Subject: Self-driving scissor lift for our maintenance halls

We service rail vehicles and tall presses in six halls, and our fitters still work from scaffolding. We need a battery-powered scissor lift work platform that drives itself to the job as a guided vehicle. It must move straight sideways up to the equipment, because the aisles leave no room to shunt. We need 20 a year.

It carries two people and their tools, 500 kg in all. The floor must rise to at least 6.5 m within 75 seconds, with a working area of at least 2.7 x 1.6 m between the rails. Equipment often stands behind a pit or plinth, so people must be able to work at least 0.8 m beyond one side of the vehicle.

Lowered, it may be at most 3.6 m long, 2.2 m wide and 3.5 m high, for our doors. Our pit covers bear 5.5 tonnes. Lowered, it should travel at 0.9 m/s or more and climb ramps of 3 degrees. Floor joints leave left and right wheels up to 20 mm apart in height. It is raised only on level floor, indoors.

A shift means 20 lifts and 1.5 km of travel on one charge, then overnight charging from 230 V, 16 A. All our vehicles run on 48 V and this one must too. We expect eight years of single shifts, 250 days a year. EN 280 applies, and people must be able to get down when the power fails. A dead machine is moved by forklift, with tines of 180 x 70 mm at 1,140 mm centres.

Our own fitters will maintain it, so wearing parts should be standard and within reach. This is a middle-priced machine: we pay for safety and long life, but not for looks. The builder is a small steel fabricator with two welders and no budget for moulds or dies.

---

**What decides the design**

The hard cases are 500 kg at the outer rail with the floor fully up, lifting from the lowest position, and one wheel on a bad joint. I specify 4.3 t. Adding up the groups gives 4.97 t, so I use the lower figure for tipping and the higher one for wheel loads.

**1. Three scissor stages**

Two stages within 3.6 m of length allow arms of about 2.9 m. To reach 6.5 m they would stand at 64 degrees on feet 1.29 m apart. Three stages of 2.6 m arms get there at 42 degrees on 1.94 m. The arms work from 5 to 50 degrees, so the floor moves from 1.98 to 7.28 m. The lowered rail top is at 3.11 m, so the rails need not fold.

**2. The whole deck slides past the side**

A separate extension tray would need a second floor level and would hold only part of the tools. Instead the complete railed deck slides 1,000 mm on two size 35 profile rails. With 500 kg in an outer corner, the worst carriage carries about 22 kN against a rating of 60.2 kN.

The same load bends one deck girder with about 9 kN m. A tube with 4 mm walls would see about 380 MPa, above yield, and the carriage screws leave no room beside it. Each girder is therefore a box of flat bar, with flanges of 50 x 15 mm and webs of 50 x 4 mm: 9 kN m / 42.4 cm3 is about 210 MPa, against 355.

**3. No outriggers**

They would cost time and aisle width. I take tipping about the wheels' inner faces, 0.672 m from the middle, because contact wanders along the rollers. (3,810 x 0.672 - 515 x 0.328 - 500 x 1.275) kg m leaves 17 kN m. The slide's coupling slips at 1,130 N, which at the 8.4 m top rail makes 9.5 kN m if the deck runs into something. Over 1 degree of lean the lift can't be raised: that degree takes at most 4,825 kg x 9.81 x 0.127 m = 6 kN m more. EN 280's push by two people, 400 N, takes 3.4 kN m. Together that is 18.9, over the 17: the lean must be reworked with the true centre of gravity, and the coupling set lower if that isn't enough.

**4. Four mecanum wheels**

Steered wheels would need a second drive at each corner and time to turn. A mecanum wheel moves the vehicle sideways with one motor each. A 3 kW motor gives 9.55 N m; through 80:1 at 80% that is 610 N m, or 9.6 kN from four wheels of 508 mm. A 3 degree ramp takes 2.8 kN, and rolling at 5% takes 2.7 kN. With the deck out, the near wheels average 1.8 t each against 2.5 t.

**5. A rear axle that rocks, then locks**

With four fixed wheels one would lift at a joint, and a mecanum vehicle then loses its heading. Springs would let the platform sway: one degree is 127 mm at the raised floor. The rear pair therefore sits in a cradle that rocks 2 degrees each way. That allows 1,344 mm x tan 2 = 47 mm between left and right, even with contact at the wheels' inner faces. One degree would allow 33 mm at most, at the outer faces, but front and rear tilted opposite ways by 20 mm each need 40 mm. Two rams on the cradle trade oil while the lift is down. Off the stowed height their valves shut and the axle is rigid.

**6. Two cylinders from the first frame to the third**

The lifting work is the same wherever the cylinders sit, so a shorter stroke across a single stage would need more force. Here the deck rises 7.0 mm per mm of stroke at the bottom. About 2.2 t of effective load x 9.81 x 7.0 / 2 is 76 kN each. A 90 mm bore at 14 MPa gives 89 kN. With the laden deck out, one cylinder holds about 159 bar, or 101 kN, close under its 175 bar relief; how the frames share the load must still be calculated. Fifteen litres a minute moves both at 19.6 mm/s, so 1,248 mm takes 64 s. The 70 mm rod, taken over the full 3.1 m, buckles at about 255 kN. A normally closed valve bolted to each port holds the load, and a pull handle opens both without power.

**7. Arms and pivots**

Arms are 150 x 100 S355 tube with 5 mm walls. Those that take the cylinders' thrust have 8 or 10 mm. Hardened 50 mm pins turn in PTFE-lined flanged bushes, so nobody has to grease them. I estimate 137 kN on the worst pin and about 200 MPa in the base arms, both still to be tested.

**8. Driving and holding the deck**

A 60 W motor through 10:1 and a 10 mm lead screw pushes 970 N. The laden deck on a 3 degree lean needs about 680 N. A 16 N m brake sits on the screw itself and holds 10 kN, so holding does not depend on the slip coupling. The nut floats on two shoulder screws and only pushes.

**9. A ladder in two flights**

The fixed ladder hangs above the chassis edge and cannot run on to the floor. A lower flight hinges at its feet, folds up flat, and leans out 12 degrees when let down. Stowed, the first rung is at 393 mm and each rise is 265 mm. The fixed rails stand 330 mm apart, because 310 mm would leave rungs of 280 mm, and EN 280 asks for 300.

**10. Power, cables and hoses**

Four 12 V, 300 Ah batteries ride in two roll-out trays behind side doors. Power cables run in two raceways. Deck cables climb the far arms in lined guides, with a slack loop at each pivot. Hoses cross the lower cylinder pin's axis, so the barrel's swing takes no length. The console cable follows the deck in an energy chain. Lidar, scanners, ultrasonic sensors and safety edges watch the way.

**Making 20 a year without dies**

- Frames, deck and rails: sawn tube, flat bar and laser-cut plate, welded in jigs. Sections and lengths repeat, which suits two welders.
- Skirts, trays, hoods and cabinet: laser-cut and folded sheet.
- Bosses: turned, then bored in line after welding, because welding moves them.
- Carriage pads: 3 mm of stock, milled into one plane on the welded deck.
- Rail seats and screw bed: ground in one setting; one jig reams their dowel holes.
- Pins and rollers: turned, hardened and ground.
- Bought: wheels, reducers, motors, cylinders, power unit, guides, ball screw, batteries, drives and switchgear.

**Assembly and service**

1. Weld, machine and paint the frames; press in the bushes.
2. Fit the axle locks and cradle, then the drives and wheels.
3. Fit the sensors, the battery trays and the power unit.
4. Pin the stages from the bottom up, laying in the cylinders before the third frame.
5. Fit the cabinet, then the lower deck frame with its slide.
6. Lower the deck onto the carriages and screw it down through plugged floor holes.
7. Add rails, gate and lower ladder flight; wire, fill, bleed and test.

For service, two hinged props hold the unladen platform with its floor at 3.45 m. A lid in the pump hood opens over filler, filter and valves.

**Check against the brief**

- Payload 500 kg: not shown for the wheels. Spread along the outer rail, it puts about 90 MPa in the deck girders. All in one outer corner, it puts about 210 MPa in one of them, against a yield of 355, and one wheel then comes close to its 2.5 t rating: its load on the locked axle must be worked out before release.
- Floor height 6.5 m: met, 7.28 m. Rise in 75 s: met, 64 s.
- Working area: met, 3.03 x 1.83 m between rails.
- Reach 0.8 m: met, 0.92 m from the bumper to the rail's inner face.
- Lowered size: met, 3.26 x 1.98 x 3.11 m over ladder latch, bumpers and rails.
- Pit covers, 5.5 t: with 500 kg aboard the machine comes to 4.8 t as specified, but 5.47 t as added up, which leaves 0.03 t at most. The two sums must be reconciled, and the frames lightened if the higher one holds; to be weighed.
- Speed 0.9 m/s: met, 1.0 m/s. Ramp: the wheels have push enough, and the tilt limit that bars travel is set at 5 degrees when lowered, as a 3 degree ramp with a 20 mm joint on it comes to 3.9; to be tested. Sideways and self-guided travel: to be tested.
- Floor joints 20 mm: met, even if front and rear tilt opposite ways by 20 mm each: that needs 40 mm, and the cradle allows 47.
- One charge: about 1.9 kWh for lifts, 1.5 for travel and at most 3.8 for controls, of 14.4 kWh. Met on paper, to be tested.
- Overnight charge: met, 300 Ah at 50 A is 6 h plus the tail. 48 V: met.
- Eight years, 40,000 lifts: estimated at 52,000 full-load lifts; to be tested. AGM batteries seldom stand 2,000 half discharges: their maker must say how many sets it takes.
- EN 280: step heights, 300 mm rungs, 1,132 mm rails and 152 mm toe boards meet it. Stability waits for the sum in section 3; it and overload are to be tested.
- Getting down without power: provided for; to be tested.
- Forklift tines: met, pockets 242 x 92 inside at 1,138 mm centres.
- Standard wearing parts within reach: met for batteries and filter. Missed for pivot bushes and carriages: they are standard, but a stage must be unpinned or the deck lifted off to change them. I see no cheap cure: can your fitters accept this?
- Middle price: not costed. Nor is it shown that two welders can build 20 a year: quotes and welding hours must settle both.

design.py (build123d, millimetres) builds the pieces and their assembly, and ends with product, the parts list, where each made piece names the folder of its shop programs. Its other words: bodies: what moves as one, the first standing still; joins: how the copies of a body hold; joints: a tree, each at 0 in the pose drawn; stops: copies that meet at the end of a range; loops: pins that close a linkage; couples: gears, screws, belts and cables; followers: pushed along until they touch; rolls: how it runs on the floor; cables: drawn only; order: each copy with the way it comes from, and how far; show: about six seconds of the product at work; along: threaded on before the wire is fixed; carries: the load of its use; yearly: how many are made in a year; spec: the ratings, loads, sizes and flows of such a product; drives: what moves each axis; tools: tool points with their payload. Part 1 of 6:

FILE: design.py
"""Scissor lift AGV: four mecanum wheels, three scissor stages on two cylinders, and a railed deck that slides out sideways."""

import contextlib
import functools
import math

from build123d import *


# ---- Stock sections: width, height, wall
ARM_TUBE = (150, 100, 5)
BASE_ARM_TUBE, TOP_ARM_TUBE = (*ARM_TUBE[:2], 10), (*ARM_TUBE[:2], 8)  # the arms that bear the cylinders' thrust
THRUST_TUBE = (100, 100, 8)  # the cylinders' cross beams
CROSS_TUBE = (80, 80, 5)
BEAM_TUBE = (80, 60, 5)
FORK_TUBE = (250, 100, 4)
SILL_TUBE = (50, 100, 3)
RIM_TUBE = (25, 25, 2)
REST_TUBE = (60, 60, 5)
HEAD_TUBE = (80, 100, 5)
FRAME_TUBE = (50, 80, 4)
POST_TUBE = (50, 50, 3)
LEDGE_TUBE = (50, 40, 3)
GUARD_TUBE = (40, 40, 2)
LADDER_TUBE = (30, 50, 3)
JOIST_TUBE = (40, 80, 3)
GIRDER_FLANGE, GIRDER_WEB, GIRDER_WEB_X = (50, 15), (4, 50), 18  # flat bars, and each web's distance from the girder's middle
SOCKET_TUBE = (40, 40, 4)
RAIL_TUBE = (30, 30, 2)
FOOT_TUBE = (30, 30, 4)
TRACK = (150, 60, 8)  # channel; its root radius, 12 at most, is left out
BEARER = (50, 30, 5)  # angle
TUBE_CAP_T, TUBE_CAP_LAND, TUBE_VENT = 3, 2, 6  # a cap stands back from its tube's faces to leave a land for the weld
EDGE_BREAK = 0.3  # ground by hand on the cut edges that lie open

# ---- Threads
PITCH = {3: 0.5, 4: 0.7, 5: 0.8, 6: 1, 8: 1.25, 10: 1.5, 12: 1.75, 16: 2, 18: 1}  # M18 x 1 is the sensors' thread
CLEAR = {3: 3.2, 4: 4.5, 5: 5.5, 6: 6.6, 8: 9, 10: 11, 12: 13.5, 16: 17.5}
DRILL_POINT = 118
CLINCH = {5: (6.4, 0.9, 8.7, 2), 6: (8.7, 0.9, 11, 4), 8: (10.5, 1.4, 12.7, 5.5)}  # self-clinching nuts: hole, shank, body, height

# ---- Chassis
LENGTH, WIDTH = 3100, 1900
BELLY_Z, TOP_Z = 150, 660
PLATE_T, COVER_T, BULKHEAD_T = 4, 3, 6
CORNER_R = 24
BODY_X, BODY_Y = LENGTH / 2 - COVER_T, WIDTH / 2
UNDER_Z = TOP_Z - PLATE_T
INSIDE_Y = BODY_Y - PLATE_T
BEAM_Y, BEAM_Z = INSIDE_Y - BEAM_TUBE[0], UNDER_Z - BEAM_TUBE[1]  # the side beam's inner and lower face
RETURN = 65
FRONT_X, REAR_X, ARCH_R, WELL = 900, -1100, 290, 300
BAY_X = (REAR_X + WELL + BULKHEAD_T, FRONT_X - WELL - BULKHEAD_T)
BAY_MID, BAY_L, BAY_TOP = sum(BAY_X) / 2, BAY_X[1] - BAY_X[0], BEAM_Z
FORK_Z = 130
FLOOR_Z = FORK_Z + FORK_TUBE[1] + COVER_T
RIM_Z, STRIP_H, CHASSIS_STRIP, DECK_STRIP, STRIP_SEAM = 638, 22, 16, 30, 4
COVER_Y, COVER_TOP = 922, 622
COVER_SCREWS = [(s * 903, z) for s in (-1, 1) for z in (190, 390, 590)]
SONAR_Z, END_SONARS, SIDE_SONARS = 520, (-850, -290, 290, 850), (700, 1430)
STOPS_X, STOP_Z = (-1480, 1280), 565
RESETS_X, RESET_Z = (-1445, 1340), 495
GROUND_CONTROLS = {"Selector": (1380, STOP_Z), "Lift switch": (1480, STOP_Z)}  # in the far skirt, clear of arms, ladder and sliding deck
BUTTON_HOLE = 22.3  # IEC 60947-5-1 panel hole
WINDOWS_Y, WINDOW, WINDOW_Z = (-330, 330), (380, 150), 516  # cable ways in the bulkheads
DUCT_Y, DUCT_Z, DUCT_D = 780, 560, 40
SCANNER_AT, SHELF_Z, SHELF, SHELF_T, SCANNER_EARS = (1492, -866), 240, (120, 160), 6, 104
SCANNER_SCREWS, SCANNER_HOLE = [(0, -SCANNER_EARS / 2), (0, SCANNER_EARS / 2)], 24
SIDE_SCANNERS = [(370, -800), (-370, 800)]  # from the bay's middle, under its floor: they see what the wheels hide from the corners
LIDAR_AT, LIDAR_D, LIDAR_H, LIDAR_PCD = (1460, -690), 130, 195, 146
LIDAR_PAD, LIDAR_PLUG = (170, 10), -30
RACEWAY, RACEWAY_Y = (150, 30, 2), 255  # width, height, wall
REST_X = FRONT_X - WELL - BULKHEAD_T / 2
STOWED_X, STOWED_GAP, STOWED_SHELF = 530, 3, (60, 40, 8)  # a switch beside each rest post, and its gap to the stowed arm

# ---- Wheel drives; heights are measured outward from the wheel's middle plane
WHEEL_D, WHEEL_W = 508, 278
AXLE_Z, WHEEL_Y = WHEEL_D / 2, BODY_Y - WHEEL_W / 2
ROLLERS, ROLLER_D, ROLLER_END_D, ROLLER_L, ROLLER_AXLE = 10, 88, 44, 280, 20
ROLLER_R = (WHEEL_D - ROLLER_D) / 2
DISC_R, DISC_T, DISH_R, TOOTH = 248, 12, 180, 16
HUB_D, HUB_BORE, HUB_FACE, HUB_T, HUB_PILOT = 290, 250, 99, 25, 80
WHEEL_PCD, WHEEL_BOLTS, HUB_CAP_D = 190, 8, 120
RATIO = 80
REDUCER_SEAT, REDUCER_BACK, SPIGOT_D, REDUCER_FLANGE, REDUCER_PCD, REDUCER_BOLTS = -186, -216, 230, (300, 20), 270, 8
OUTPUT_D, OUTPUT_T, INPUT_D, GEAR_FACE = 190, 30, 60, -30
MOTOR_SIZE, MOTOR_L, MOTOR_PILOT, MOTOR_PCD, MOTOR_FLANGE, MOTOR_SHAFT = 130, 300, 110, 145, 14, (28, 58)  # 130 servo flange
POWER_PLUG, SIGNAL_PLUG, PLUG_H = 48, 28, 30  # M40 for 16 mm2 cores, and M23
CARRIER_T, CARRIER_H = 20, 330
CRADLE_X, CRADLE_T, CRADLE_Z, ROCK_Z, ROCK = 260, 15, (170, 420), 330, 2
CRADLE_Y = WHEEL_Y + REDUCER_SEAT
ROCK_STOP_W, ROCK_STOP_T, ROCK_STOP_Y = 40, 10, 590  # an upright rib on the end bulkhead
ROCK_STOP_TAIL, ROCK_STOP_R, ROCK_STOP_SNIPE = (20, 180), 3, 6  # its tail behind the cradle; the snipe clears the top plate's weld
LOCK, LOCK_Y, LOCK_GAP, LOCK_SCREWS = (65, 96, 160), 575, 30, (72, 100)  # the rams that lock the axle, and their height over it
LOCK_PLUNGER, LOCK_COLLAR, LOCK_STROKE = (40, 110), (46, 10), 23  # diameter and length; stroke each way
LOCK_MID, LOCK_COIL, LOCK_UNION = LOCK_GAP + LOCK[2] / 2, 70, 120  # heights over the axle's cradle

# ---- Scissors
ARM, ARM_END, ARM_CAP_T, ARM_CAP_R, STAGES = 2600, 70, 4, 14, 3
STAGE, LOWEST, HIGHEST = 585, 5, 50  # height of a stage as drawn; the arms' least and greatest angle
ANGLE = math.degrees(math.asin(STAGE / ARM))
INNER_Y, OUTER_Y, TRACK_Y = 680, 800, 930
PIVOT_X, PIVOT_Z = -1340, TOP_Z + TRACK[0] / 2
SPAN = ARM * math.cos(math.radians(ANGLE))
HEAD_Z = PIVOT_Z + STAGES * STAGE
ROLL_X = [PIVOT_X + ARM * math.cos(math.radians(a)) for a in (HIGHEST, LOWEST)]
INSIDE_ARMS = INNER_Y - ARM_TUBE[1] / 2
CROSS_AT = [(160, 1150), (160, 2440), (1450, 2440)]  # cross tubes of each stage, from the arm's lower pin
BOSS_HOLE, BOSS_D, PIN_BOSS_L, BUSH_BOSS_L, FOOT_BOSS_L = 90, 89.6, 120, 114, 194
PIN_D, PIN_PLAY, PIN_HEAD, PIN_TAIL, PIN_CHAMFER = 50, 0.05, (64, 6), 18, 2  # f7
BUSH_D, BUSH_FLANGE, BUSH_T, BUSH_L = 55, 65, 2.5, 40  # flanged bush in the sizes of ISO 3547
BUSH_PRESS = 0.08  # the bush is made 0.055 to 0.1 larger than its H7 seat
END_FLOAT, EDGE = 0.5, 1
BOSS_GAP = BUSH_T + END_FLOAT
SEAT_Y = INNER_Y - PIN_BOSS_L / 2
KEEPER, KEEPER_EDGE, KEEPER_SCREWS = (66, 26, 8), 18, [(-20, 29), (20, 29)]
KEEPER_SLOT = (-KEEPER[2] - 0.2, 0.2, KEEPER_EDGE - 0.2)  # in the pin: from, to, and its floor over the axis
SLOT_R, RECESS_R, RELIEF = 0.5, 0.8, (1, 0.5)  # corners of hardened pieces; the relief's radius and depth
TRACK_ROLLER_D, TRACK_ROLLER_W = TRACK[0] - 2 * TRACK[2] - 3, 55
ROLLER_HUB, ROLLER_RECESS, ROLLER_WASHER = 43, 100, (66, 5)
ROLLER_CHAMFER = 8  # keeps the tread 12 from the channel's web, off its root radius
WEAR_RING, WEAR_RING_PRESS = (70, 15), 0.1  # bore and thickness; it is faced at fitting to run 1 from the channel's web
BASE_TRACK_X, TOP_TRACK_X = (-1490, 1440), (-1300, 1430)
TRACK_HOLES_X, TRACK_HOLE_D = (-1130, -580, 545, 1070), 16
TRACK_STOP = (40, 80, 20)
BACKING, BACKING_X = (50, 10), (250, 1340)  # flat bar on the flange that the top roller presses
LUG_T, LUG_R, LUG_BASE, LUG_Y = 20, 65, 200, 760
EAR, EAR_T, EAR_HOLE = (200, 100), 8, PIN_D + 4
HANGER_T, HANGERS_Y = 15, (645, 700)
GUARD, GUARD_X, GUARD_HOLE = (400, 70, 6), 260, (-140, 32)
CLEAT_L, CLEATS_AT, HOSE_CLEATS_AT, HOSE_DROP = 30, (350, 950), (400, 900, 1450), 58  # cable and hose guides on the arms
STAY_AT, STAY_DROP, STAY_Y = 1800, 45, 423  # the last hose guide, on a stay in line with the cylinder's valve

# ---- Lift cylinders; pins are given along and across the inner arm
LOWER_PIN, UPPER_PIN = (2250, -130), (500, 120)
LOWER_CHEEK = [(2060, 60), (2060, -75), (2190, -200), (2330, -200), (2385, -75), (2385, 60)]
UPPER_CHEEK = [(380, -60), (860, -60), (860, 75), (540, 180), (450, 180), (380, 75)]
CHEEK_T, CHEEK_R, CHEEK_BELLY_R, CYLINDER_Y = 20, 20, 70, 540
JIG_HOLE, JIG_EDGE = 8.5, 40  # in the cheeks, on the arm's middle line
BORE, BARREL_D, ROD_D, BARREL_L = 90, 102, 70, 1700
EYE_D, EYE_W, BALL_D, BALL_W = 112, 30, 60, 35  # eye with a GE 50 spherical plain bearing, ISO 12240
NECK, PISTON_L, GLAND_L = 60, 250, 120
VALVE_AT, VALVE, VALVE_SCREWS = 200, (80, 60, 80), (44, 60)
SOLENOID, TRANSDUCER, UNION = (38, 55), (20, 55), (22, 25)  # diameter and length; G 3/8 hose union
THRUST_OFFSET = (200, 115)  # from a cylinder's pin to the middle of its cross beam
CLEVIS_Y, CLEVIS_R, CLEVIS_JIG = 460, 55, [(90, 70), (140, 30)]  # the lug that makes a clevis with the cheek: its inboard face, its reach round the pin
SPACER, SPACER_BORE = (60.3, 5), 51  # tube: diameter, wall; drilled out to pass the pins


def cylinder_length(angle):
    """From pin to pin, with the arms at that angle."""
    a = math.radians(angle)
    along, across, rise = UPPER_PIN[0] - LOWER_PIN[0], UPPER_PIN[1] - LOWER_PIN[1], 2 * ARM * math.sin(a)
    return math.hypot(along + rise * math.sin(a), across + rise * math.cos(a))


CLOSED, DRAWN, OPEN = (cylinder_length(a) for a in (LOWEST, ANGLE, HIGHEST))

# ---- Service props: two safety arms, hinged in the second inner frame, stand up under the third frame's cylinder beam
PROP, PROP_AT, PROP_Y = (40, 20), 330, 540  # depth and thickness; its pin's place along the frame
PROPPED, PROP_FREE = 16, 19  # the arms' angle on the props, and that at which the props are swung
PROP_HEAD, PROP_SEAT, PROP_LIP, PROP_HANDLE = 70, 25, (20, 45), (300, 25)  # the prop's axis meets the beam PROP_SEAT from the lip
PROP_EAR_T, PROP_EAR_R, PROP_PRONG, PROP_PLAY = 8, 26, 20, 1
PROP_PIN, PROP_PIN_HEAD, PROP_HOLE, SHAFT_CLIP = (20, 44), (28, 5), 20.25, (25, 19, 1.2)  # DIN 471 groove
SHAFT_CLIP_FORM = (2.6, 4, 3.6, 2)  # DIN 471 20 x 1.2: its back, lugs, gap and plier holes
PROP_DOWEL, PROP_STOP = (10, 40), 45  # the cross dowel that meets the ears, and its distance from the pin
PROP_GRIP = PROP[1] + 2 * (PROP_PLAY + PROP_EAR_T)
PROPPED_STAGE = ARM * math.sin(math.radians(PROPPED))
PROP_ALONG = UPPER_PIN[0] - THRUST_OFFSET[0] - THRUST_TUBE[0] / 2 + PROP_SEAT + PROPPED_STAGE * math.sin(math.radians(PROPPED)) - PROP_AT
PROP_ACROSS = UPPER_PIN[1] - THRUST_OFFSET[1] - THRUST_TUBE[1] / 2 + PROPPED_STAGE * math.cos(math.radians(PROPPED))
PROP_REACH, PROP_SWING = math.hypot(PROP_ALONG, PROP_ACROSS), math.degrees(math.atan2(PROP_ACROSS, PROP_ALONG))

# ---- Lower deck frame
HEAD_BEAMS_X = (-1250, 1390)
FRAME_X, FRAME_Y = 1545, 945
FRAME_Z = HEAD_Z + TRACK[0] / 2 + HEAD_TUBE[1]
FRAME_TOP, LEDGE_TOP = FRAME_Z + FRAME_TUBE[1], 2960
FRAME_IN_Y = FRAME_Y - FRAME_TUBE[0]
END_POSTS_Y = (-920, -320, 320, 920)
GUIDE_X, PROPS_Y = 745, (-170, 170)
BRACKET_W, BRACKET_LEG, BRACKET_T, BRACKET_R = 550, 50, 6, 8
LEFT_HOLES = [(25, 2895, 45), (145, 2800, 65)]  # x from the bracket's middle, height, diameter
LEFT_SLOT_AT, LEFT_SLOT = (-85, 2805), (80, 35)
RIGHT_HOLES = [(-45, 2865, 90), (85, 2815, 45), (215, 2800, 40)]
FAR_HOLES = [(180, 2865, 110)]
TIE, TIE_X = (560, 120, 8), 580
GUARD_BAR_L, GUARD_BARS = 460, 3
HANG_X, HANGS_Y, HANG_Z = -700, (-280, 70), 2245  # the two strands of the slide motor's spare cable

# ---- Deck slide
DECK_Z, STROKE = 2975, 1000
PAD_T, CARRIAGE_PAD, NUT_PAD = 12, (130, 110), (116, 70)
PAD_STOCK = 3  # the four carriage pads are milled into one plane on the welded deck
SHOULDER_SCREW, SHOULDER_HEAD, SHOULDER_THREAD = (12, 20), (18, 8), (10, 16)  # ISO 7379
NUT_FLOAT, NUT_SLOT = (SHOULDER_SCREW[1] - PAD_T) / 2, (16, SHOULDER_SCREW[0] + 0.3)  # the nut only pushes: the deck may sink, rise or stray over it
RAIL_L, RAIL_W, RAIL_H, RAIL_WAIST, RAIL_PITCH, RAIL_HOLES = 1816, 34, 29, 25, 80, 23  # size 35 profile rail
CARRIAGE, CARRIAGE_BLOCK, CARRIAGE_BODY, CARRIAGE_FLANGE, CARRIAGE_GAP, CARRIAGE_HOLES = (138, 100, 48), 106, 68, 18, 7.5, (62, 82)
CARRIAGES_Y = (160, 840)
RAIL_Z = DECK_Z - PAD_T - CARRIAGE[2]
RAIL_SEAT, SEAT_GRIND, SEAT_OFFSET = (50, 15.5), 0.5, 4  # from 16 mm bar, set off toward its dowels
RAIL_DOWEL, RAIL_DOWELS = (6, 20), (-840, -280, 280, 840)  # each rail is pushed against these, which one jig reams with the blocks' dowels
GUIDE_Z = RAIL_Z - RAIL_SEAT[1] - BEAM_TUBE[1]
BUFFER_D, BUFFER_H, BUFFER_STUD, BUFFER_Z = 40, 30, 10, 2938
STOP_H, STOP_PAD = 20, (40, 60, BUFFER_STUD)
SCREW_D, LEAD, SCREW_L, SCREW_Y, SCREW_Z = 32, 10, 1200, -420, 2850
JOURNAL_D, JOURNAL_L, DRIVE_D, DRIVE_L, DRIVE_FLAT = 25, 35, 20, 35, 1
JOURNAL_PRESS = 0.01  # k5
BEARING = (25, 52, 15)  # 6205, at the floating end
THRUST_W = 20.6  # 3205, at the fixed end
NUT_D, NUT_L, NUT_FLANGE, NUT_PCD, NUT_ANGLES, NUT_Y = 50, 90, (80, 12, 62), 65, (0, 45, 135, 180, 225, 315), 690  # DIN 69051 flange
BED, BED_Y = (140, 14.5), (-600, 820)  # from 15 mm plate
BLOCK_W, BLOCK_TOP, BLOCK_T, BLOCK_SCREWS = 120, 45, 30, (-45, 45)
BLOCK_DOWEL, BLOCK_DOWELS, DOWEL_DEPTH = (6, 24), (-31, 31), 12
BLOCK_DROP = SCREW_Z - FRAME_TOP - BED[1]
SHOULDER_D, RING, RING_PCD = 44, (84, 6), 68
BRAKE_D, BRAKE_L, BRAKE_PCD, BRAKE_FLANGE, BRAKE_LEAD_Z = 128, 57.4, 112, 9, 35  # spring-applied brake on the floating block
BRAKE_DISC, BRAKE_HUB = (100, 9), (34, 20)  # diameter and length
BRAKE_KEY, BRAKE_KEYWAYS = (18, 6), (3.5, 2.8)  # DIN 6885 A 6 x 6; its depth in shaft and hub
BRAKE_SEAT, BRAKE_SHAFT_L = SCREW_L + END_FLOAT + BLOCK_T / 2 + BRAKE_FLANGE, 25  # the shoulder for the hub, along the screw
NUT_BLOCK, NUT_BLOCK_DROP, NUT_SCREWS = (100, 40), 50, (-35, 35)
GEAR_Y, GEAR_BRACKET_T, GEAR_D, GEAR_L, GEAR_PILOT, GEAR_PCD = -555, 20, 60, 230, 40, 52  # size 60 planetary gear
GEAR_SHAFT_D, GEAR_SHAFT = 14, 62
COUPLING, SET_SCREWS = (55, 66), {-18: GEAR_SHAFT_D, 18: DRIVE_D}  # each set screw's place, and the shaft under it
PROXIMITY_L, PROXIMITY_X = 70, 40
SHIELD_L, SHIELD_GAP, SHIELD_DROP, SHIELD_SCREWS = 150, 3, 8, (-515, -450)  # the coupling's guard
TROUGH, CHAIN_D, CHAIN_END = (80, 30, 2), 26, (30, 40, 30)  # the energy chain's channel, its depth, and its end links
CHAIN_ENDS_Y, CHAIN_BEND_Y = (-400, 600), 760  # on the frame and on the deck

# ---- Deck and rails
TOE_T, TOE_Z, DECK_FLOOR_T = 3, (2970, 3210), 3
DECK_X, DECK_Y = LENGTH / 2 - TOE_T, WIDTH / 2 - TOE_T
TREAD_Z = DECK_Z + JOIST_TUBE[1] + DECK_FLOOR_T
JOISTS_X = (-1080, -372, 0, 372, 1080)
HANG_Y, GATE_CABLE_HOLE = 480, (1465, 130)  # the cables' way under the floor
ACCESS_D = 22
SOCKET_L, SOCKET_SCREWS = 140, (25, 120)  # heights of the two pinch screws; only the lower one enters the foot
EDGE_X, EDGE_Y = DECK_X - JOIST_TUBE[0] / 2, DECK_Y - JOIST_TUBE[0] / 2
SOCKET_PLAY = (SOCKET_TUBE[0] - FOOT_TUBE[0]) / 2 - SOCKET_TUBE[2]  # the screws press each foot onto the socket's outer wall
RAIL_X, RAIL_Y = EDGE_X + SOCKET_PLAY, EDGE_Y + SOCKET_PLAY
ANCHOR, ANCHOR_EYE, ANCHORS_X = (90, 110, 10), 32, JOISTS_X[::3]  # harness anchors
BARS_Z, HOOP_Z, HOOP_R = (3315, 3610, 3800), 4175, 130
BAR = RAIL_TUBE[0]
PANELS = {  # width between the legs' middles, upright bars, feet
    "Side": (710, (0,), (-195, 195)),
    "Long": (1190, (-198, 198), (-390, 0, 390)),
    "Short": (455, (), (-130, 130)),
}
NEAR_PANELS_X = (-1132.5, -377.5, 377.5, 1132.5)
FAR_PANELS_X = (-1260, -367, 902)
END_PANELS_Y = (-260, 667.5)
RAIL_CLAMP, RAIL_CLAMP_Z = (70, 40, 6), 3930  # a pair ties each two hoops on the side that slides out
GATE_POST_Y, GATE_LEG_Y = END_PANELS_Y[0] + PANELS["Long"][0] / 2, END_PANELS_Y[1] - PANELS["Short"][0] / 2  # the legs that meet at the latch
GATE_FORKS_Z, GATE_FORK_T, GATE_FORK_W, GATE_FORK_LEAD, GATE_FORK_PLAY = (3400, 4000), 10, 20, 15, 2
GATE_STOP, GATE_STOP_AT, GATE_STOP_Z = (120, 150, 6), (-10, -25), 3850  # it leaves a way in of 421
GATE_LATCH, GATE_LATCH_AT, GATE_LATCH_SCREWS = (60, 36, 50), (0, -70), [(-18, 0), (18, 0)]
BOLT, BOLT_TIP, BOLT_THROW, BOLT_STEM = (60, 20, 14), 49.5, 15, 8
CONSOLE, CONSOLE_X, CONSOLE_Z, CONSOLE_PLATE, CONSOLE_SCREWS = (240, 150, 110), 860, 3705, (300, 210), (270, 100)

# ---- Ladder: a fixed flight on the lower deck frame, and a lower flight that folds up flat against it
LADDER_Y, LADDER_X = (515, 845), FRAME_X + LADDER_TUBE[1] / 2
LADDER_PLUG, LADDER_PLUG_WALL = (5, 17), 2  # its head, and its depth in the tube
RUNGS, RUNG_RISE = 3, 265  # in each flight: even steps up to the tread, the first within 400 of the floor, as EN 280 asks
RUNGS_Z = [TREAD_Z - LADDER_TUBE[0] / 2 - k * RUNG_RISE for k in range(RUNGS, 0, -1)]
LADDER_LATCH_Z, LADDER_LATCH_PLATE, LADDER_LATCH_AT = 2465, (96, 50, 6), (-12, 0)  # the folded flight lies on this plate
LADDER_HINGE_X, LADDER_HINGE_Z = FRAME_X + LADDER_TUBE[1] + LADDER_LATCH_PLATE[2], 2115
LADDER_T, LADDER_EYE_R, LADDER_CORNER_R, LADDER_LUG = 8, 20, 10, (30, 100)  # sides, lugs and stops; a lug's width at its top, and its height over the hinge
LADDER_FOOT, LADDER_TOP = LADDER_HINGE_Z + LADDER_EYE_R + LADDER_T, RUNGS_Z[-1] + LADDER_TUBE[0] / 2
LADDER_SLEEVE, LADDER_SLEEVE_PLAY, LADDER_FLOAT = (20, 5), 0.25, 1  # precision tube: diameter, wall; a side's play on it, and to either end of it
LADDER_SLEEVE_L, LADDER_SCREW_HOLE = LADDER_T + 2 * LADDER_FLOAT, 10.5  # ISO 273 fine
LADDER_WASHER, LADDER_NUT, LADDER_NUT_COLLAR = (30, 10.5, 2.5), (10, 16, 8.4), (14, 11.4)  # ISO 7093 and ISO 7040, M10
STEP_SIDE_W, STEP_LEAN, STEP_END, STEP_NOTCH, STEP_HEEL_R = 40, 12, 25, 40, 2  # let down, the lower flight leans out past the chassis; the notch takes the latch's bolt
STEP_L = LADDER_Y[1] - LADDER_Y[0] + LADDER_TUBE[0] - 2 * (LADDER_FLOAT + LADDER_T)
STEPS_AT = [(LADDER_HINGE_Z - RUNGS_Z[0] + k * RUNG_RISE) / math.cos(math.radians(STEP_LEAN)) - STEP_SIDE_W / 2 * math.tan(math.radians(STEP_LEAN)) for k in range(1, RUNGS + 1)]  # from the hinge

# ---- Doors
DOOR_GAP = 3
DOOR_KNUCKLE, GATE_KNUCKLE = (16, 80, 9, 10), (20, 120, 12, 12)  # a hinge's diameter, length and pin, and its axis' distance from the leaf
HINGE_OFF, GATE_HINGE_OFF = DOOR_KNUCKLE[3], GATE_KNUCKLE[3]
DOOR_SWING, GATE_SWING, DOG_PLAY = 173, 90, 10  # the gate hinges' dogs stay DOG_PLAY degrees apart when it is shut
DOOR_STOP, DOOR_STOP_AT = (30, 40), 146  # flat bar, and its middle from the hinge line
BAY_LATCH, BAY_ESCUTCHEON = (-530, 400), (110, 170)
CABINET_LATCH, CABINET_ESCUTCHEON = (-385, 990), (45, 190)
ESCUTCHEON_T, LATCH_BARREL, LATCH_FLATS, LATCH_SPINDLE, HANDLE = 6, 22, 20, 12, (30, 130, 12)
LATCH_HOLE = (22.5, 20.3)  # the double-D cut-out of quarter-turn latches
CAM, CAM_PLAY, STRIKER, STRIKER_OFF = (100, 22, 4), 0.5, (BAY_TOP - FLOOR_Z, 40, 30), 85
STRIKER_TUBE = (*STRIKER[1:], 2)
BAY_HINGES, DOOR_STILE = (-110, 150), (340, 40, 6)  # heights from the door's middle; flat bar along the hinges
DOOR_RIB = (-370, BAY_L / 2 - DOOR_GAP - 2 - DOOR_STILE[1])  # its ends

# ---- Enclosures
CABINET_X, CABINET_W, CABINET_TOP, CABINET_LIP = (1180, 1540), 1000, 1315, 30
CABINET_D, CABINET_H = CABINET_X[1] - CABINET_X[0], CABINET_TOP - TOP_Z - 2 * COVER_T
CABINET_MID = (sum(CABINET_X) / 2, 0, (TOP_Z + CABINET_TOP) / 2)
CABINET_SCREWS = [(x, y) for x in (1260, 1440) for y in (-440, 440)]
CABINET_DUCT, CABINET_DUCT_X = (110, 760), 1290
ALARM_AT = (1480, 1200)  # in the far wall
VENT, VENT_PITCH = (120, 10), 20
HOOD_X, HOOD_W, HOOD_TOP = (-1100, -560), 620, 1130
HOOD_PLAY = 1  # on each side of an end wall in the folded shell
HOOD_LID = (530, 600)
HATCH, HATCH_SCREWS = (450, 510), [(x, y) for x in (-220, 0, 220) for y in (-278, 278)]
BOX_X, BOX_W, BOX_TOP = (-1540, -1300), 410, 1240
FOOT, FOOT_HOLE = 35, 22
HOOD_SCREWS = [(x, y) for x in (HOOD_X[0] - FOOT_HOLE + COVER_T, HOOD_X[1] + FOOT_HOLE - COVER_T) for y in (-240, 240)]
BOX_SCREWS = [(sum(BOX_X) / 2 + x, s * (BOX_W / 2 + FOOT_HOLE - COVER_T)) for x in (-30, 30) for s in (-1, 1)]
HOSE_HOLES = [(-60, 48), (60, 48)]  # across and up the hood's fixed end
SCREW_PAD, HOOD_PAD_Z = (60, 40, 8), 960

# ---- Electrics and hydraulics
BATTERY, POLES = (268, 522, 220), [(-60, -215), (60, -215)]
BATTERY_PLAY, BATTERY_STOP = 3, (400, 10, 30)  # play on each side of each case
BATTERY_X = (BATTERY_STOP[1] + BATTERY[0]) / 2 + BATTERY_PLAY
TRAY, TRAY_Y, TRAY_LIFT, TRAY_TRAVEL = (2 * (BATTERY_X + BATTERY_PLAY + COVER_T) + BATTERY[0], 630, 110), 600, 5, 670
TRAY_SCREWS, TRAY_HANDLE, TRAY_HANDLE_D, TRAY_HANDLE_Y = (-290, 290), (140, 110, 25), 10, 305  # the handle: width, height, bend
STRAP_W, STRAP_SLOT, STRAP_SCREW_Z, STRAP_PAD, STRAP_SQUEEZE = 60, 18, 85, (540, 50, 6), 0.6
RUNNER, RUNNER_WEB, RUNNER_Z, RUNNER_SCREWS = (17, 60, 900), 6.5, 32, (-420, -140, 140, 420)  # width, height, length; the rail's depth at its tapped collars
RUNNER_WALL, RUNNER_SLIDER, RUNNER_BALL, RUNNER_RACE, RUNNER_COLLAR = 4, 46, 6, 11, 12  # the slider's height; the balls' middle from the rail's back
RUNNER_THREAD, RUNNER_DOG = 9, (8, 10)  # depth of the slider's tapped collars; height and length of the end stops
RUNNER_Y = TRAY_Y + (TRAY[1] - RUNNER[2]) / 2
BEARER_L, BEARER_BOLTS, BEARER_BOLT_AT, BEARER_SLOT = RUNNER[2] + 20, (-395, 0, 395), 18, 13  # the floor's slots leave each bearer 3 to either side
BEARER_HOLE = 7  # for the runner's M6 screws, ISO 273 coarse
BEARER_X = TRAY[0] / 2 + RUNNER[0]
FLANGE_BOLT, FLANGE_BOLT_HEAD, FLANGE_BOLT_RIM = (6, 10), (10, 6.6), (14.2, 1.1)  # DIN 6921
LEAD_GUIDES, LEAD_LOOP_Y = (800, 1240), 760  # the guides under the top plate from which the battery leads follow the trays
PULL_AT, PULL, PULL_SCREWS = (-1440, 340), (50, 50, 40), [(0, -40), (0, 40)]  # handle for lowering without power
MAIN_FUSE, MAIN_FUSE_STUDS = (50, 130, 40), [(0, -40), (0, 40)]
PACK_AT, PACK_BASE, PACK_MOUNTS = (sum(HOOD_X) / 2, 0), (460, 580, 6), (420, 400)
TANK, MANIFOLD, PUMP_MOTOR = (380, 230, 340), (160, 80, 160), (160, 250)
MANIFOLD_FOOT, MANIFOLD_SCREWS, PUMP_FLANGE, PUMP_SCREWS, PACK_HOLE = (210, 10), (186, 50), 12, (136, 136), (150, -120)
CHARGER_AT, CHARGER, CHARGER_FEET = (sum(BOX_X) / 2 + 20, 0), (130, 300, 420), (70, 340)
INLET_Z, INLET_D, INLET_SCREWS, EARTH_Y = 1150, 44, 60, 130
PANEL, PANEL_T, PANEL_BAR, PANEL_SCREWS = (900, 590), 8, (30, 10), (860, 520)
PANEL_X = CABINET_X[0] + COVER_T + PANEL_BAR[1]
MODULES = {  # width, height, depth, and places on the mounting plate
    "Wheel drive": ((140, 190, 60), [(x, -70) for x in (-350, -190, -30, 130)]),
    "Contactor": ((70, 90, 100), [(275, -60), (375, -60)]),
    "Precharge unit": ((70, 50, 40), [(275, 65)]),
    "Charger fuse": ((40, 90, 40), [(225, -215)]),
    "Control fuse": ((40, 90, 40), [(270, -215)]),
    "Pump fuse": ((40, 90, 40), [(315, -215)]),
    "Slide contactor": ((45, 50, 60), [(350, 65), (405, 65)]),
    "Isolator": ((90, 70, 60), [(385, -205)]),
    "Bus bar": ((260, 25, 30), [(-260, -245)]),
    "Fuse bar": ((260, 50, 45), [(30, -245)]),
    "Navigation computer": ((180, 120, 55), [(-150, 180)]),
    "Converter": ((100, 140, 45), [(0, 180)]),
    "Standby supply": ((80, 140, 100), [(100, 180)]),
}
MODULE_EAR = 10
DIN_RAIL, DIN_AT, DIN_SCREWS = (280, 35, 7.5), (290, 180), (-130, 130)  # EN 60715 top-hat rail
DIN_UNITS = {"Safety controller": ((90, 100, 110), -75), "Terminal row": ((90, 90, 45), 22), "Radio receiver": ((45, 90, 70), 97)}
BOARD, BOARD_R, BOARD_AT, BOARD_HOLES, STANDOFF = (160, 100, 1.6), 2, (-330, 180), [(x, y) for x in (-75, 0, 75) for y in (-45, 45)], 10
TILT, TILT_SCREWS, TILT_AT = (60, 40, 25), (-22, 22), (1440, 0)
TILT_PAD = (70, 50, 8)
JUNCTION, JUNCTION_SCREWS, JUNCTION_Y, JUNCTION_Z = (100, 130, 30), (-75, 75), 640, 420
DECK_JUNCTION, JUNCTION_PLATE = (-845, -40), (180, 180, 6)
FLAT_SWITCH, FLAT_SWITCH_SCREWS = (25, 80, 14), (-30, 30)
GROMMET_D = 40
CABLE_HOLES = {  # in the top plate
    "pump": (PACK_AT[0] + PACK_HOLE[0], PACK_AT[1] + PACK_HOLE[1]),
    "charger": (-1327, 60),
    "near arm": (-1310, -470),
    "far arm": (-1310, 470),
    "limit switch": (200, -835),
    "near stowed switch": (STOWED_X, -INNER_Y),
    "far stowed switch": (STOWED_X, INNER_Y),
    "safety edge": (-1437, 550),
}
BOARD_PLUGS = {"supply": (-58, -42), "bus": (-26, -42), "outputs": (37, -42), "sonars": (-37, 42), "switches": (37, 42)}

SIDES = {"near": -1, "far": 1}
MIN = (Align.CENTER, Align.CENTER, Align.MIN)
MAX = (Align.CENTER, Align.CENTER, Align.MAX)


# ======== Features and stock


def circle_of(diameter, count, start=0):
    return [(diameter / 2 * math.cos(a), diameter / 2 * math.sin(a)) for a in (math.radians(start + 360 * k / count) for k in range(count))]


def grid(width, height):
    return [(x * width / 2, y * height / 2) for x in (-1, 1) for y in (-1, 1)]


def shifted(origin, points):
    return [(origin[0] + x, origin[1] + y) for x, y in points]


def holes(diameter, points):
    """Round holes in the sketch that is open."""
    with Locations(*points):
        Circle(diameter / 2, mode=Mode.SUBTRACT)


def bores(diameter, depth, plane, points):
    """Flat-ended holes into the part that is open, against the plane's normal."""
    with BuildSketch(plane) as pattern:
        with Locations(*points):
            Circle(diameter / 2)
    extrude(pattern.sketch, amount=-depth, mode=Mode.SUBTRACT)


def blind_threads(size, depth, plane, points):
    """Tapped holes against the plane's normal; the tap drill goes three pitches deeper."""
    core, floor = (size - PITCH[size]) / 2, depth + 3 * PITCH[size]
    with BuildPart() as hole:
        with BuildSketch(Plane.XZ):
            Polygon((0, 0), (0, -floor - core / math.tan(math.radians(DRILL_POINT / 2))), (core, -floor), (core, -depth), (size / 2, -depth), (size / 2, 0), align=None)
        revolve(axis=Axis.Z)
    with Locations(*[plane.location * Pos(*p) for p in points]):
        add(hole.part, mode=Mode.SUBTRACT)


def disc(diameter, start, end, mode=Mode.ADD):
    """A round step on the Z axis of the part that is open."""
    with Locations((0, 0, min(start, end))):
        Cylinder(diameter / 2, abs(end - start), align=MIN, mode=mode)


def stub(size, foot, heading):
    """A round stub of that diameter and length, in the part that is open."""
    with Locations(Plane(foot, z_dir=heading)):
        Cylinder(size[0] / 2, size[1], align=MIN)


def block(size, at=(0, 0, 0), mode=Mode.ADD):
    """A block that stands on that point, in the part that is open."""
    with Locations(at):
        Box(*size, align=MIN, mode=mode)


def mitres(length, start, end):
    """Cuts the part that is open to its length along X; the angles turn the cuts about Z."""
    for way, angle in ((-1, start), (1, end)):
        split(bisect_by=Plane((way * length / 2, 0, 0), z_dir=(-way, way * math.tan(math.radians(angle)), 0)))


def tube(section, length, start=0, end=0):
    """Rectangular hollow section along X, about its middle."""
    width, height, wall = section
    with BuildPart() as stock:
        with BuildSketch(Plane.YZ):
            RectangleRounded(width, height, 2 * wall)
            RectangleRounded(width - 2 * wall, height - 2 * wall, wall, mode=Mode.SUBTRACT)
        extrude(amount=length / 2 + width * bool(start or end), both=True)
        if start or end:
            mitres(length, start, end)
    return stock.part


def channel(ends, section=TRACK):
    """Channel along X; its back lies on z = 0."""
    width, height, wall = section
    with BuildPart() as stock:
        with BuildSketch(Plane.YZ.offset(ends[0])):
            Rectangle(width, height, align=(Align.CENTER, Align.MIN))
            with Locations((0, wall)):
                Rectangle(width - 2 * wall, height, align=(Align.CENTER, Align.MIN), mode=Mode.SUBTRACT)
        extrude(amount=ends[1] - ends[0])
    return stock.part


def bar(length, width, height):
    """Flat bar along X, about its middle."""
    with BuildPart() as stock:
        Box(length, width, height)
    return stock.part


def plate(width, height, thickness, corner=2, pierced=()):
    """A rectangular plate on z = 0; pierced lists (diameter, points)."""
    with BuildPart() as sheet:
        with BuildSketch():
            RectangleRounded(width, height, corner) if corner else Rectangle(width, height)
            for diameter, points in pierced:
                holes(diameter, points)
        extrude(amount=thickness)
    return sheet.part


def ring(outside, inside, length, edge=0):
    with BuildPart() as sleeve:
        with BuildSketch():
            Circle(outside / 2)
            Circle(inside / 2, mode=Mode.SUBTRACT)
        extrude(amount=length)
        if edge:
            chamfer(sleeve.edges().filter_by(GeomType.CIRCLE), edge)
    return sleeve.part


def trough(width, leg, lip=0):
    """The outside corners of a U that opens toward +Z, with lips turned inward if it has any."""
    half = [(width / 2, 0), (width / 2, leg)] + [(width / 2 - lip, leg)] * bool(lip)
    return [(-x, z) for x, z in half[::-1]] + half


def folded(corners, thickness, radius, span):
    """Sheet bent through those outside corners in XZ, from y = span[0] to span[1]; radius is the inside one."""
    with BuildPart() as sheet:
        with BuildSketch(Plane.XZ.offset(-span[1])) as profile:
            with BuildLine():
                Polyline(*corners)
                offset(amount=thickness, side=Side.LEFT, kind=Kind.INTERSECTION)
            make_face()
            for corner in corners[1:-1]:
                for nearest, bend in ((1, radius), (0, radius + thickness)):  # the inside corner, then the outside one
                    fillet(profile.vertices().sort_by_distance((*corner, 0))[nearest], bend)
        extrude(amount=span[1] - span[0])
    return sheet.part


def deburred(blank, thickness, round_holes=False):
    """Sheet whose outline and openings are chamfered on both faces. Round holes keep their edges, which clinch nuts need, unless they stay open."""
    with BuildPart() as sheet:
        add(blank)
        cuts = sheet.faces().filter_by(lambda face: 2 * face.area < thickness * sum(edge.length for edge in face.edges()))
        skin = set((sheet.faces() - cuts).edges())
        chamfer([edge for edge in cuts.edges() if edge in skin and (round_holes or not edge.is_closed)], EDGE_BREAK)
    return sheet.part


def deburred_ends(stock):
    """A sawn length along X, chamfered all round both ends."""
    with BuildPart() as length:
        add(stock)
        rims = length.edges().group_by(Axis.X)
        chamfer(rims[0] + rims[-1], EDGE_BREAK)
    return length.part


def vents(plane, banks, count):
    with BuildSketch(plane) as slots:
        with Locations(*banks), GridLocations(0, VENT_PITCH, 1, count):
            SlotOverall(*VENT)
    extrude(slots.sketch, amount=COVER_T, both=True, mode=Mode.SUBTRACT)


# ======== Chassis

SKIRT_FOLD = trough(2 * BODY_X, RETURN)
INNER_SLOT = ((PIVOT_X - 110, PIVOT_X + 70), (INSIDE_ARMS - 8, INSIDE_ARMS + ARM_TUBE[1] + 8))  # room for the arms' corners
OUTER_SLOT = ((ROLL_X[0] - 70, ROLL_X[1] + 90), (OUTER_Y - ARM_TUBE[1] / 2 - 8, OUTER_Y + ARM_TUBE[1] / 2 + 8))
FLOOR_NUTS = [p for spot in SIDE_SCANNERS for p in shifted(spot, SCANNER_SCREWS)]
LOCK_HOLES = [p for s in (-1, 1) for p in shifted((s * LOCK_Y, CRADLE_Z[1] + LOCK_MID), grid(*LOCK_SCREWS))]
TOP_NUTS = CABINET_SCREWS + HOOD_SCREWS + BOX_SCREWS + shifted(PACK_AT, grid(*PACK_MOUNTS)) + shifted(CHARGER_AT, grid(*CHARGER_FEET)) + shifted(PULL_AT, PULL_SCREWS)


def make_top_plate():
    with BuildPart() as top:
        with BuildSketch():
            RectangleRounded(2 * BODY_X, WIDTH, CORNER_R)
            for along, across in (INNER_SLOT, OUTER_SLOT):
                with Locations(*[(sum(along) / 2, s * sum(across) / 2) for s in (-1, 1)]):
                    RectangleRounded(along[1] - along[0], across[1] - across[0], 5, mode=Mode.SUBTRACT)
            with Locations((CABINET_DUCT_X, 0)):
                RectangleRounded(*CABINET_DUCT, 20, mode=Mode.SUBTRACT)
            holes(GROMMET_D, [*CABLE_HOLES.values(), (LIDAR_AT[0] + LIDAR_PLUG, LIDAR_AT[1])])
            holes(CLINCH[8][0], TOP_NUTS)
        extrude(amount=PLATE_T)
    return deburred(top.part, PLATE_T)


def make_lidar_pad():
    with BuildPart() as pad:
        with BuildSketch():
            Circle(LIDAR_PAD[0] / 2)
            holes(GROMMET_D, [(LIDAR_PLUG, 0)])
            holes(6, circle_of(LIDAR_PCD, 3, 90))
        extrude(amount=LIDAR_PAD[1])
    return pad.part


RACEWAY_X = (REAR_X - WELL - 2 * BULKHEAD_T, FRONT_X + WELL + 2 * BULKHEAD_T)
RACEWAY_Z = WINDOW_Z - WINDOW[1] / 2


def make_cable_raceway():
    return channel(RACEWAY_X, RACEWAY)


def side_skirt(controls=()):
    with BuildPart() as skirt:
        add(folded(SKIRT_FOLD, PLATE_T, CORNER_R - PLATE_T, (BELLY_Z, UNDER_Z)))
        with BuildSketch():
            with Locations((FRONT_X, AXLE_Z), (REAR_X, AXLE_Z)):
                Circle(ARCH_R)
                Rectangle(2 * ARCH_R, AXLE_Z, align=(Align.CENTER, Align.MAX))
            with Locations((BAY_MID, BAY_TOP)):
                RectangleRounded(BAY_L, BAY_TOP, 3, align=(Align.CENTER, Align.MAX))
        extrude(amount=PLATE_T, mode=Mode.SUBTRACT)
        face = Plane.XY.offset(PLATE_T)
        bores(BUTTON_HOLE, PLATE_T, face, [(x, STOP_Z) for x in STOPS_X] + [(x, RESET_Z) for x in RESETS_X] + list(controls))
        bores(18, PLATE_T, face, [(x, SONAR_Z) for x in SIDE_SONARS])
        for x in (BODY_X, PLATE_T - BODY_X):
            bores(CLINCH[6][0], PLATE_T, Plane.YZ.offset(x), [(z, BODY_Y - y) for y, z in COVER_SCREWS if y > 0])
    return deburred(skirt.part, PLATE_T)


def make_far_skirt():
    return side_skirt(GROUND_CONTROLS.values())


def make_near_skirt():
    with BuildPart() as skirt:
        add(mirror(side_skirt(), about=Plane.XZ, mode=Mode.PRIVATE))
    return skirt.part


def bulkhead(slot, pivot):
    with BuildPart() as wall:
        with BuildSketch():
            with Locations((0, (BELLY_Z + UNDER_Z) / 2)):
                Rectangle(2 * INSIDE_Y, UNDER_Z - BELLY_Z)
            with Locations((-INSIDE_Y, UNDER_Z), (INSIDE_Y, UNDER_Z)):
                Rectangle(2 * BEAM_TUBE[0], 2 * BEAM_TUBE[1], mode=Mode.SUBTRACT)
            with Locations(*[(s * sum(slot) / 2, UNDER_Z) for s in (-1, 1)]):
                Rectangle(slot[1] - slot[0], 2 * BEAM_TUBE[1], mode=Mode.SUBTRACT)
            with Locations(*[(y, WINDOW_Z) for y in WINDOWS_Y]):
                RectangleRounded(*WINDOW, 40, mode=Mode.SUBTRACT)
            holes(DUCT_D, [(-DUCT_Y, DUCT_Z), (DUCT_Y, DUCT_Z)])
            holes(5, [(y, JUNCTION_Z + z) for y in (-JUNCTION_Y, JUNCTION_Y) for z in JUNCTION_SCREWS])
            if pivot:
                holes(BOSS_HOLE, [(0, ROCK_Z)])
                holes(CLEAR[10], LOCK_HOLES)
        extrude(amount=BULKHEAD_T)
    return deburred(wall.part, BULKHEAD_T)


def make_front_bulkhead():
    return bulkhead((OUTER_SLOT[1][0], BEAM_Y), pivot=False)


def make_rear_bulkhead():
    return bulkhead(INNER_SLOT[1], pivot=True)


def make_side_beam():
    return tube(BEAM_TUBE, 2 * (BODY_X - CORNER_R))


def make_end_beam():
    return tube(BEAM_TUBE, 2 * BEAM_Y)


def make_fork_pocket():
    return deburred_ends(tube(FORK_TUBE, WIDTH))


def make_sill():
    return tube(SILL_TUBE, BAY_L - 2 * FORK_TUBE[0])


BEARER_SLOTS = [(e * (BEARER_X + BEARER_BOLT_AT), s * RUNNER_Y + y) for e in (-1, 1) for s in (-1, 1) for y in BEARER_BOLTS]

def make_battery_floor():
    with BuildPart() as floor:
        with BuildSketch():
            Rectangle(BAY_L, WIDTH)
            holes(CLINCH[6][0], FLOOR_NUTS)
            holes(SCANNER_HOLE, SIDE_SCANNERS)
            with Locations(*BEARER_SLOTS):
                SlotOverall(BEARER_SLOT, CLEAR[6], mode=Mode.SUBTRACT)
        extrude(amount=COVER_T)
    return deburred(floor.part, COVER_T)


def make_floor_rib():
    """Carries the bearers' inner ends."""
    return tube(GUARD_TUBE, BAY_L - 2 * FORK_TUBE[0])


def make_runner_bearer():
    """The runner is screwed to the leg on z = 0; the other leg is the foot."""
    height, foot, wall = BEARER
    with BuildPart() as bearer:
        with BuildSketch(Plane.YZ):
            Rectangle(height, wall, align=Align.MIN)
            Rectangle(wall, foot, align=Align.MIN)
        extrude(amount=BEARER_L / 2, both=True)
        bores(BEARER_HOLE, wall, Plane.XY.offset(wall), [(x, RUNNER_Z) for x in RUNNER_SCREWS])
        bores(6, wall, Plane.XZ, [(x, BEARER_BOLT_AT) for x in BEARER_BOLTS])
    return bearer.part


def make_lock_post():
    """Stiffens the bulkhead behind an axle lock."""
    return tube(GUARD_TUBE, UNDER_Z - FLOOR_Z)


def make_side_rim():
    return tube(RIM_TUBE, 2 * BODY_X + RIM_TUBE[0], -45, 45)


def make_end_rim():
    return tube(RIM_TUBE, WIDTH + RIM_TUBE[0], -45, 45)


def make_end_cover():
    middle = (0, -(BELLY_Z + COVER_TOP) / 2)
    return deburred(plate(2 * COVER_Y, COVER_TOP - BELLY_Z, COVER_T, 3, [(CLEAR[6], shifted(middle, COVER_SCREWS)), (18, shifted(middle, [(y, SONAR_Z) for y in END_SONARS]))]), COVER_T)


def drive_carrier(length):
    with BuildPart() as carrier:
        with BuildSketch():
            Rectangle(length, CARRIER_H)
            holes(SPIGOT_D, [(0, 0)])
            holes(12, circle_of(REDUCER_PCD, REDUCER_BOLTS, 22.5))
        extrude(amount=CARRIER_T)
    return deburred(carrier.part, CARRIER_T)


def make_front_carrier():
    return drive_carrier(2 * WELL)


def make_rear_carrier():
    return drive_carrier(2 * CRADLE_X)


def make_cradle_plate():
    with BuildPart() as cheek:
        with BuildSketch():
            with Locations((0, sum(CRADLE_Z) / 2)):
                RectangleRounded(2 * CRADLE_Y + 30, CRADLE_Z[1] - CRADLE_Z[0], 10)
            holes(BOSS_HOLE, [(0, ROCK_Z)])
            with Locations(*[(y, sum(CRADLE_Z) / 2) for y in WINDOWS_Y]):
                SlotOverall(320, 110, mode=Mode.SUBTRACT)
        extrude(amount=CRADLE_T)
    return deburred(cheek.part, CRADLE_T)


ROCK_STOP_Z = ROCK_Z + (CRADLE_Z[1] - ROCK_Z) / math.cos(math.radians(ROCK)) + (ROCK_STOP_Y + ROCK_STOP_T / 2) * math.tan(math.radians(ROCK))


def make_rock_stop():
    """The cradle meets the shoulder at y = 0; the edge at x = 0 is welded to the bulkhead, and the upper end to the top plate."""
    (tail, drop), height, snipe = ROCK_STOP_TAIL, UNDER_Z - ROCK_STOP_Z, ROCK_STOP_SNIPE
    with BuildPart() as rib:
        with BuildSketch() as outline:
            Polygon((0, -drop), (tail, -drop), (tail, 0), (ROCK_STOP_W, 0), (ROCK_STOP_W, height), (snipe, height), (0, height - snipe), align=None)
            fillet(outline.vertices().filter_by_position(Axis.X, tail - 1, tail + 1), ROCK_STOP_R)
        extrude(amount=ROCK_STOP_T)
    return deburred(rib.part, ROCK_STOP_T)


def make_scanner_shelf():
    corner = (BODY_X - PLATE_T - SCANNER_AT[0], -INSIDE_Y - SCANNER_AT[1])
    with BuildPart() as shelf:
        with BuildSketch() as outline:
            with Locations(corner):
                Rectangle(*SHELF, align=(Align.MAX, Align.MIN))
            fillet(outline.vertices().sort_by_distance((*corner, 0))[0], CORNER_R - PLATE_T)
            holes(6, SCANNER_SCREWS)
            holes(SCANNER_HOLE, [(0, 0)])
        extrude(amount=SHELF_T)
    return shelf.part


def stowed_arm_z(x):
    """The underside of the first inner arm when it lies on its post."""
    return PIVOT_Z + (x - PIVOT_X) * math.tan(math.radians(LOWEST)) - ARM_TUBE[0] / 2 / math.cos(math.radians(LOWEST))


REST_H = stowed_arm_z(REST_X) - TOP_Z
STOWED_SHELF_X = REST_X - (REST_TUBE[0] + STOWED_SHELF[0]) / 2


def make_rest_post():
    return tube(REST_TUBE, REST_H, end=LOWEST)


def make_switch_shelf():
    return plate(*STOWED_SHELF, 0, [(18, [(STOWED_X - STOWED_SHELF_X, 0)])])


SWITCH_IN = TRACK[1] / 2 + 2  # from the track's back to the switch over its roller


def make_far_base_track():
    with BuildPart() as track:
        add(deburred_ends(channel(BASE_TRACK_X)))
        bores(BOSS_HOLE, TRACK[2], Plane.XY.offset(TRACK[2]), [(PIVOT_X, 0)])
        bores(TRACK_HOLE_D, TRACK[2], Plane.XY.offset(TRACK[2]), [(PIVOT_X + SPAN, 0)])  # way to the roller's screw
    return track.part


def make_near_base_track():
    with BuildPart() as track:
        add(make_far_base_track())
        bores(18, TRACK[2], Plane.XZ.offset(TRACK[0] / 2), [(ROLL_X[0], SWITCH_IN)])
    return track.part


def make_track_stop():
    return plate(*TRACK_STOP, corner=0)


def make_switch_guard():
    length, height, thickness = GUARD
    with BuildPart() as guard:
        with BuildSketch() as outline:
            Trapezoid(length, height, 50, align=(Align.CENTER, Align.MIN))
            fillet(outline.vertices().group_by(Axis.Y)[-1], 40)
            holes(TRACK_HOLE_D, [GUARD_HOLE])
        extrude(amount=thickness)
    return deburred(guard.part, thickness)


def make_foot_lug():
    with BuildPart() as lug:
        with BuildSketch() as outline:
            Polygon((-LUG_BASE / 2, TOP_Z - PIVOT_Z), (LUG_BASE / 2, TOP_Z - PIVOT_Z), (LUG_R - 5, LUG_R), (5 - LUG_R, LUG_R), align=None)
            fillet(outline.vertices().group_by(Axis.Y)[-1], 30)
            holes(BOSS_HOLE, [(0, 0)])
        extrude(amount=LUG_T)
    return deburred(lug.part, LUG_T)


BAY_DOOR_Z = (FLOOR_Z + BAY_TOP) / 2


def door_leaf(width, height, latch_at):
    with BuildSketch() as cut_out:
        Circle(LATCH_HOLE[0] / 2)
        Rectangle(*LATCH_HOLE, mode=Mode.INTERSECT)
    with BuildPart() as leaf:
        with BuildSketch():
            RectangleRounded(width, height, 3)
            with Locations(latch_at):
                add(cut_out.sketch, mode=Mode.SUBTRACT)
        extrude(amount=COVER_T)
    return deburred(leaf.part, COVER_T)


def make_battery_door():
    return door_leaf(BAY_L - 2 * DOOR_GAP, BAY_TOP - FLOOR_Z - 2 * DOOR_GAP, (BAY_LATCH[0] - BAY_MID, BAY_LATCH[1] - BAY_DOOR_Z))


def make_door_stile():
    return bar(*DOOR_STILE)


def make_door_rib():
    return tube(RIM_TUBE, DOOR_RIB[1] - DOOR_RIB[0])


FOLD_BACK = 180 - DOOR_SWING
DOOR_STOP_L = HINGE_OFF + HINGE_OFF / math.cos(math.radians(FOLD_BACK)) + DOOR_STOP_AT * math.tan(math.radians(FOLD_BACK))


def make_door_stop():
    """Its end slopes as the open door lies."""
    with BuildPart() as stop:
        Box(2 * DOOR_STOP_L, *DOOR_STOP)
        mitres(DOOR_STOP_L, 0, FOLD_BACK)
    return stop.part


def make_striker():
    return deburred_ends(tube(STRIKER_TUBE, STRIKER[0]))


TRAY_FOLD = trough(TRAY[0], TRAY[2])
STRAP_TOP = BATTERY[2] + STRAP_PAD[2] - STRAP_SQUEEZE + 2 * COVER_T
STRAP_FOLD = trough(TRAY[0] + 2 * (SCREW_PAD[2] + COVER_T), STRAP_TOP - STRAP_SCREW_Z + SCREW_PAD[1] / 2)


def make_battery_tray():
    with BuildPart() as tray:
        add(folded(TRAY_FOLD, COVER_T, COVER_T, (-TRAY[1] / 2, TRAY[1] / 2)))
        bores(CLEAR[6], 2 * TRAY[0], Plane.YZ.offset(TRAY[0]), [(y, RUNNER_Z - TRAY_LIFT) for y in TRAY_SCREWS])
    return deburred(tray.part, COVER_T)


def make_tray_handle():
    width, height, radius = TRAY_HANDLE
    with BuildPart() as handle:
        with BuildLine() as path:
            FilletPolyline((-width / 2, 0), (-width / 2, height), (width / 2, height), (width / 2, 0), radius=radius)
        with BuildSketch(Plane((-width / 2, 0, 0), x_dir=(1, 0, 0), z_dir=(0, 1, 0))):
            Circle(TRAY_HANDLE_D / 2)
        sweep(path=path.wire())
    return handle.part


def make_screw_pad():
    return plate(*SCREW_PAD, 0, [(6, [(0, 0)])])


def make_battery_stop():
    return bar(*BATTERY_STOP)


def make_battery_strap():
    """Its slots let it down onto cases that are 5 taller or shorter."""
    with BuildPart() as strap:
        add(folded(STRAP_FOLD, COVER_T, COVER_T, (-STRAP_W / 2, STRAP_W / 2)))
        with BuildSketch(Plane.YZ):
            with Locations((0, STRAP_TOP - STRAP_SCREW_Z)):
                SlotOverall(STRAP_SLOT, CLEAR[6], rotation=90)
        extrude(amount=TRAY[0], both=True, mode=Mode.SUBTRACT)
    return deburred(strap.part, COVER_T)


def make_strap_pad():
    return bar(*STRAP_PAD)


# ======== Enclosures

CABINET_FOLD = trough(CABINET_W, CABINET_D, CABINET_LIP)
HOOD_FOLD = trough(HOOD_W, HOOD_TOP - TOP_Z)
BOX_FOLD = trough(BOX_X[1] - BOX_X[0], BOX_TOP - TOP_Z)[1:]
HOOD_END_FOLD = [(0, FOOT), (0, 0), (HOOD_TOP - TOP_Z - COVER_T, 0)]
BOX_END_FOLD = [(0, FOOT), (0, 0), (BOX_TOP - TOP_Z - COVER_T, 0)]


def make_cabinet_wall():
    with BuildPart() as wall:
        add(folded(CABINET_FOLD, COVER_T, COVER_T, (-CABINET_H / 2, CABINET_H / 2)))
        far = Plane((CABINET_W / 2, 0, 0), x_dir=(0, 0, -1), z_dir=(1, 0, 0))
        bores(BUTTON_HOLE, COVER_T, far, [(CABINET_X[0] - ALARM_AT[0], ALARM_AT[1] - CABINET_MID[2])])
        vents(far, [(-CABINET_D / 2, z) for z in (-220, 60)], 6)
    return deburred(wall.part, COVER_T)


def make_cabinet_roof():
    return deburred(plate(CABINET_D, CABINET_W, COVER_T, 2 * COVER_T), COVER_T)


def make_cabinet_base():
    middle = (-CABINET_MID[0], 0)
    with BuildPart() as base:
        with BuildSketch():
            RectangleRounded(CABINET_D, CABINET_W, 2 * COVER_T)
            with Locations((CABINET_DUCT_X - CABINET_MID[0], 0)):
                RectangleRounded(*CABINET_DUCT, 20, mode=Mode.SUBTRACT)
            holes(CLEAR[8], shifted(middle, CABINET_SCREWS))
        extrude(amount=COVER_T)
    return deburred(base.part, COVER_T)


CABINET_DOOR_W = CABINET_W - 2 * (CABINET_LIP + DOOR_GAP)


def make_cabinet_door():
    return door_leaf(CABINET_DOOR_W, CABINET_H - 2 * DOOR_GAP, (CABINET_LATCH[0], CABINET_LATCH[1] - CABINET_MID[2]))


def make_panel_bar():
    return plate(PANEL_BAR[0], PANEL[1], PANEL_BAR[1], 0, [(6, [(0, -PANEL_SCREWS[1] / 2), (0, PANEL_SCREWS[1] / 2)])])


def module_screws(name):
    reach = MODULES[name][0][1] / 2 + MODULE_EAR
    return [(0, -reach), (0, reach)]


def make_mounting_plate():
    fives = [p for name, (_, places) in MODULES.items() for at in places for p in shifted(at, module_screws(name))] + shifted(DIN_AT, [(x, 0) for x in DIN_SCREWS])
    return plate(*PANEL, PANEL_T, 5, [(CLEAR[6], grid(*PANEL_SCREWS)), (5, fives), (3, shifted(BOARD_AT, BOARD_HOLES))])


def make_controller_board():
    return plate(*BOARD, BOARD_R, [(CLEAR[3], BOARD_HOLES)])


HOOD_PAD_X = HOOD_X[0] + COVER_T + SCREW_PAD[1] / 2


def make_hood_shell():
    half = (HOOD_X[1] - HOOD_X[0]) / 2
    with BuildPart() as shell:
        add(folded(HOOD_FOLD, COVER_T, COVER_T, (-half, half)))
        bores(CLEAR[6], 2 * HOOD_W, Plane.YZ.offset(HOOD_W), [(HOOD_PAD_X - sum(HOOD_X) / 2, HOOD_TOP - HOOD_PAD_Z)])
        with BuildSketch():
            RectangleRounded(*HATCH[::-1], 20)
        extrude(amount=COVER_T, mode=Mode.SUBTRACT)
        bores(CLINCH[6][0], COVER_T, Plane.XY.offset(COVER_T), [(y, x) for x, y in HATCH_SCREWS])
    return deburred(shell.part, COVER_T)
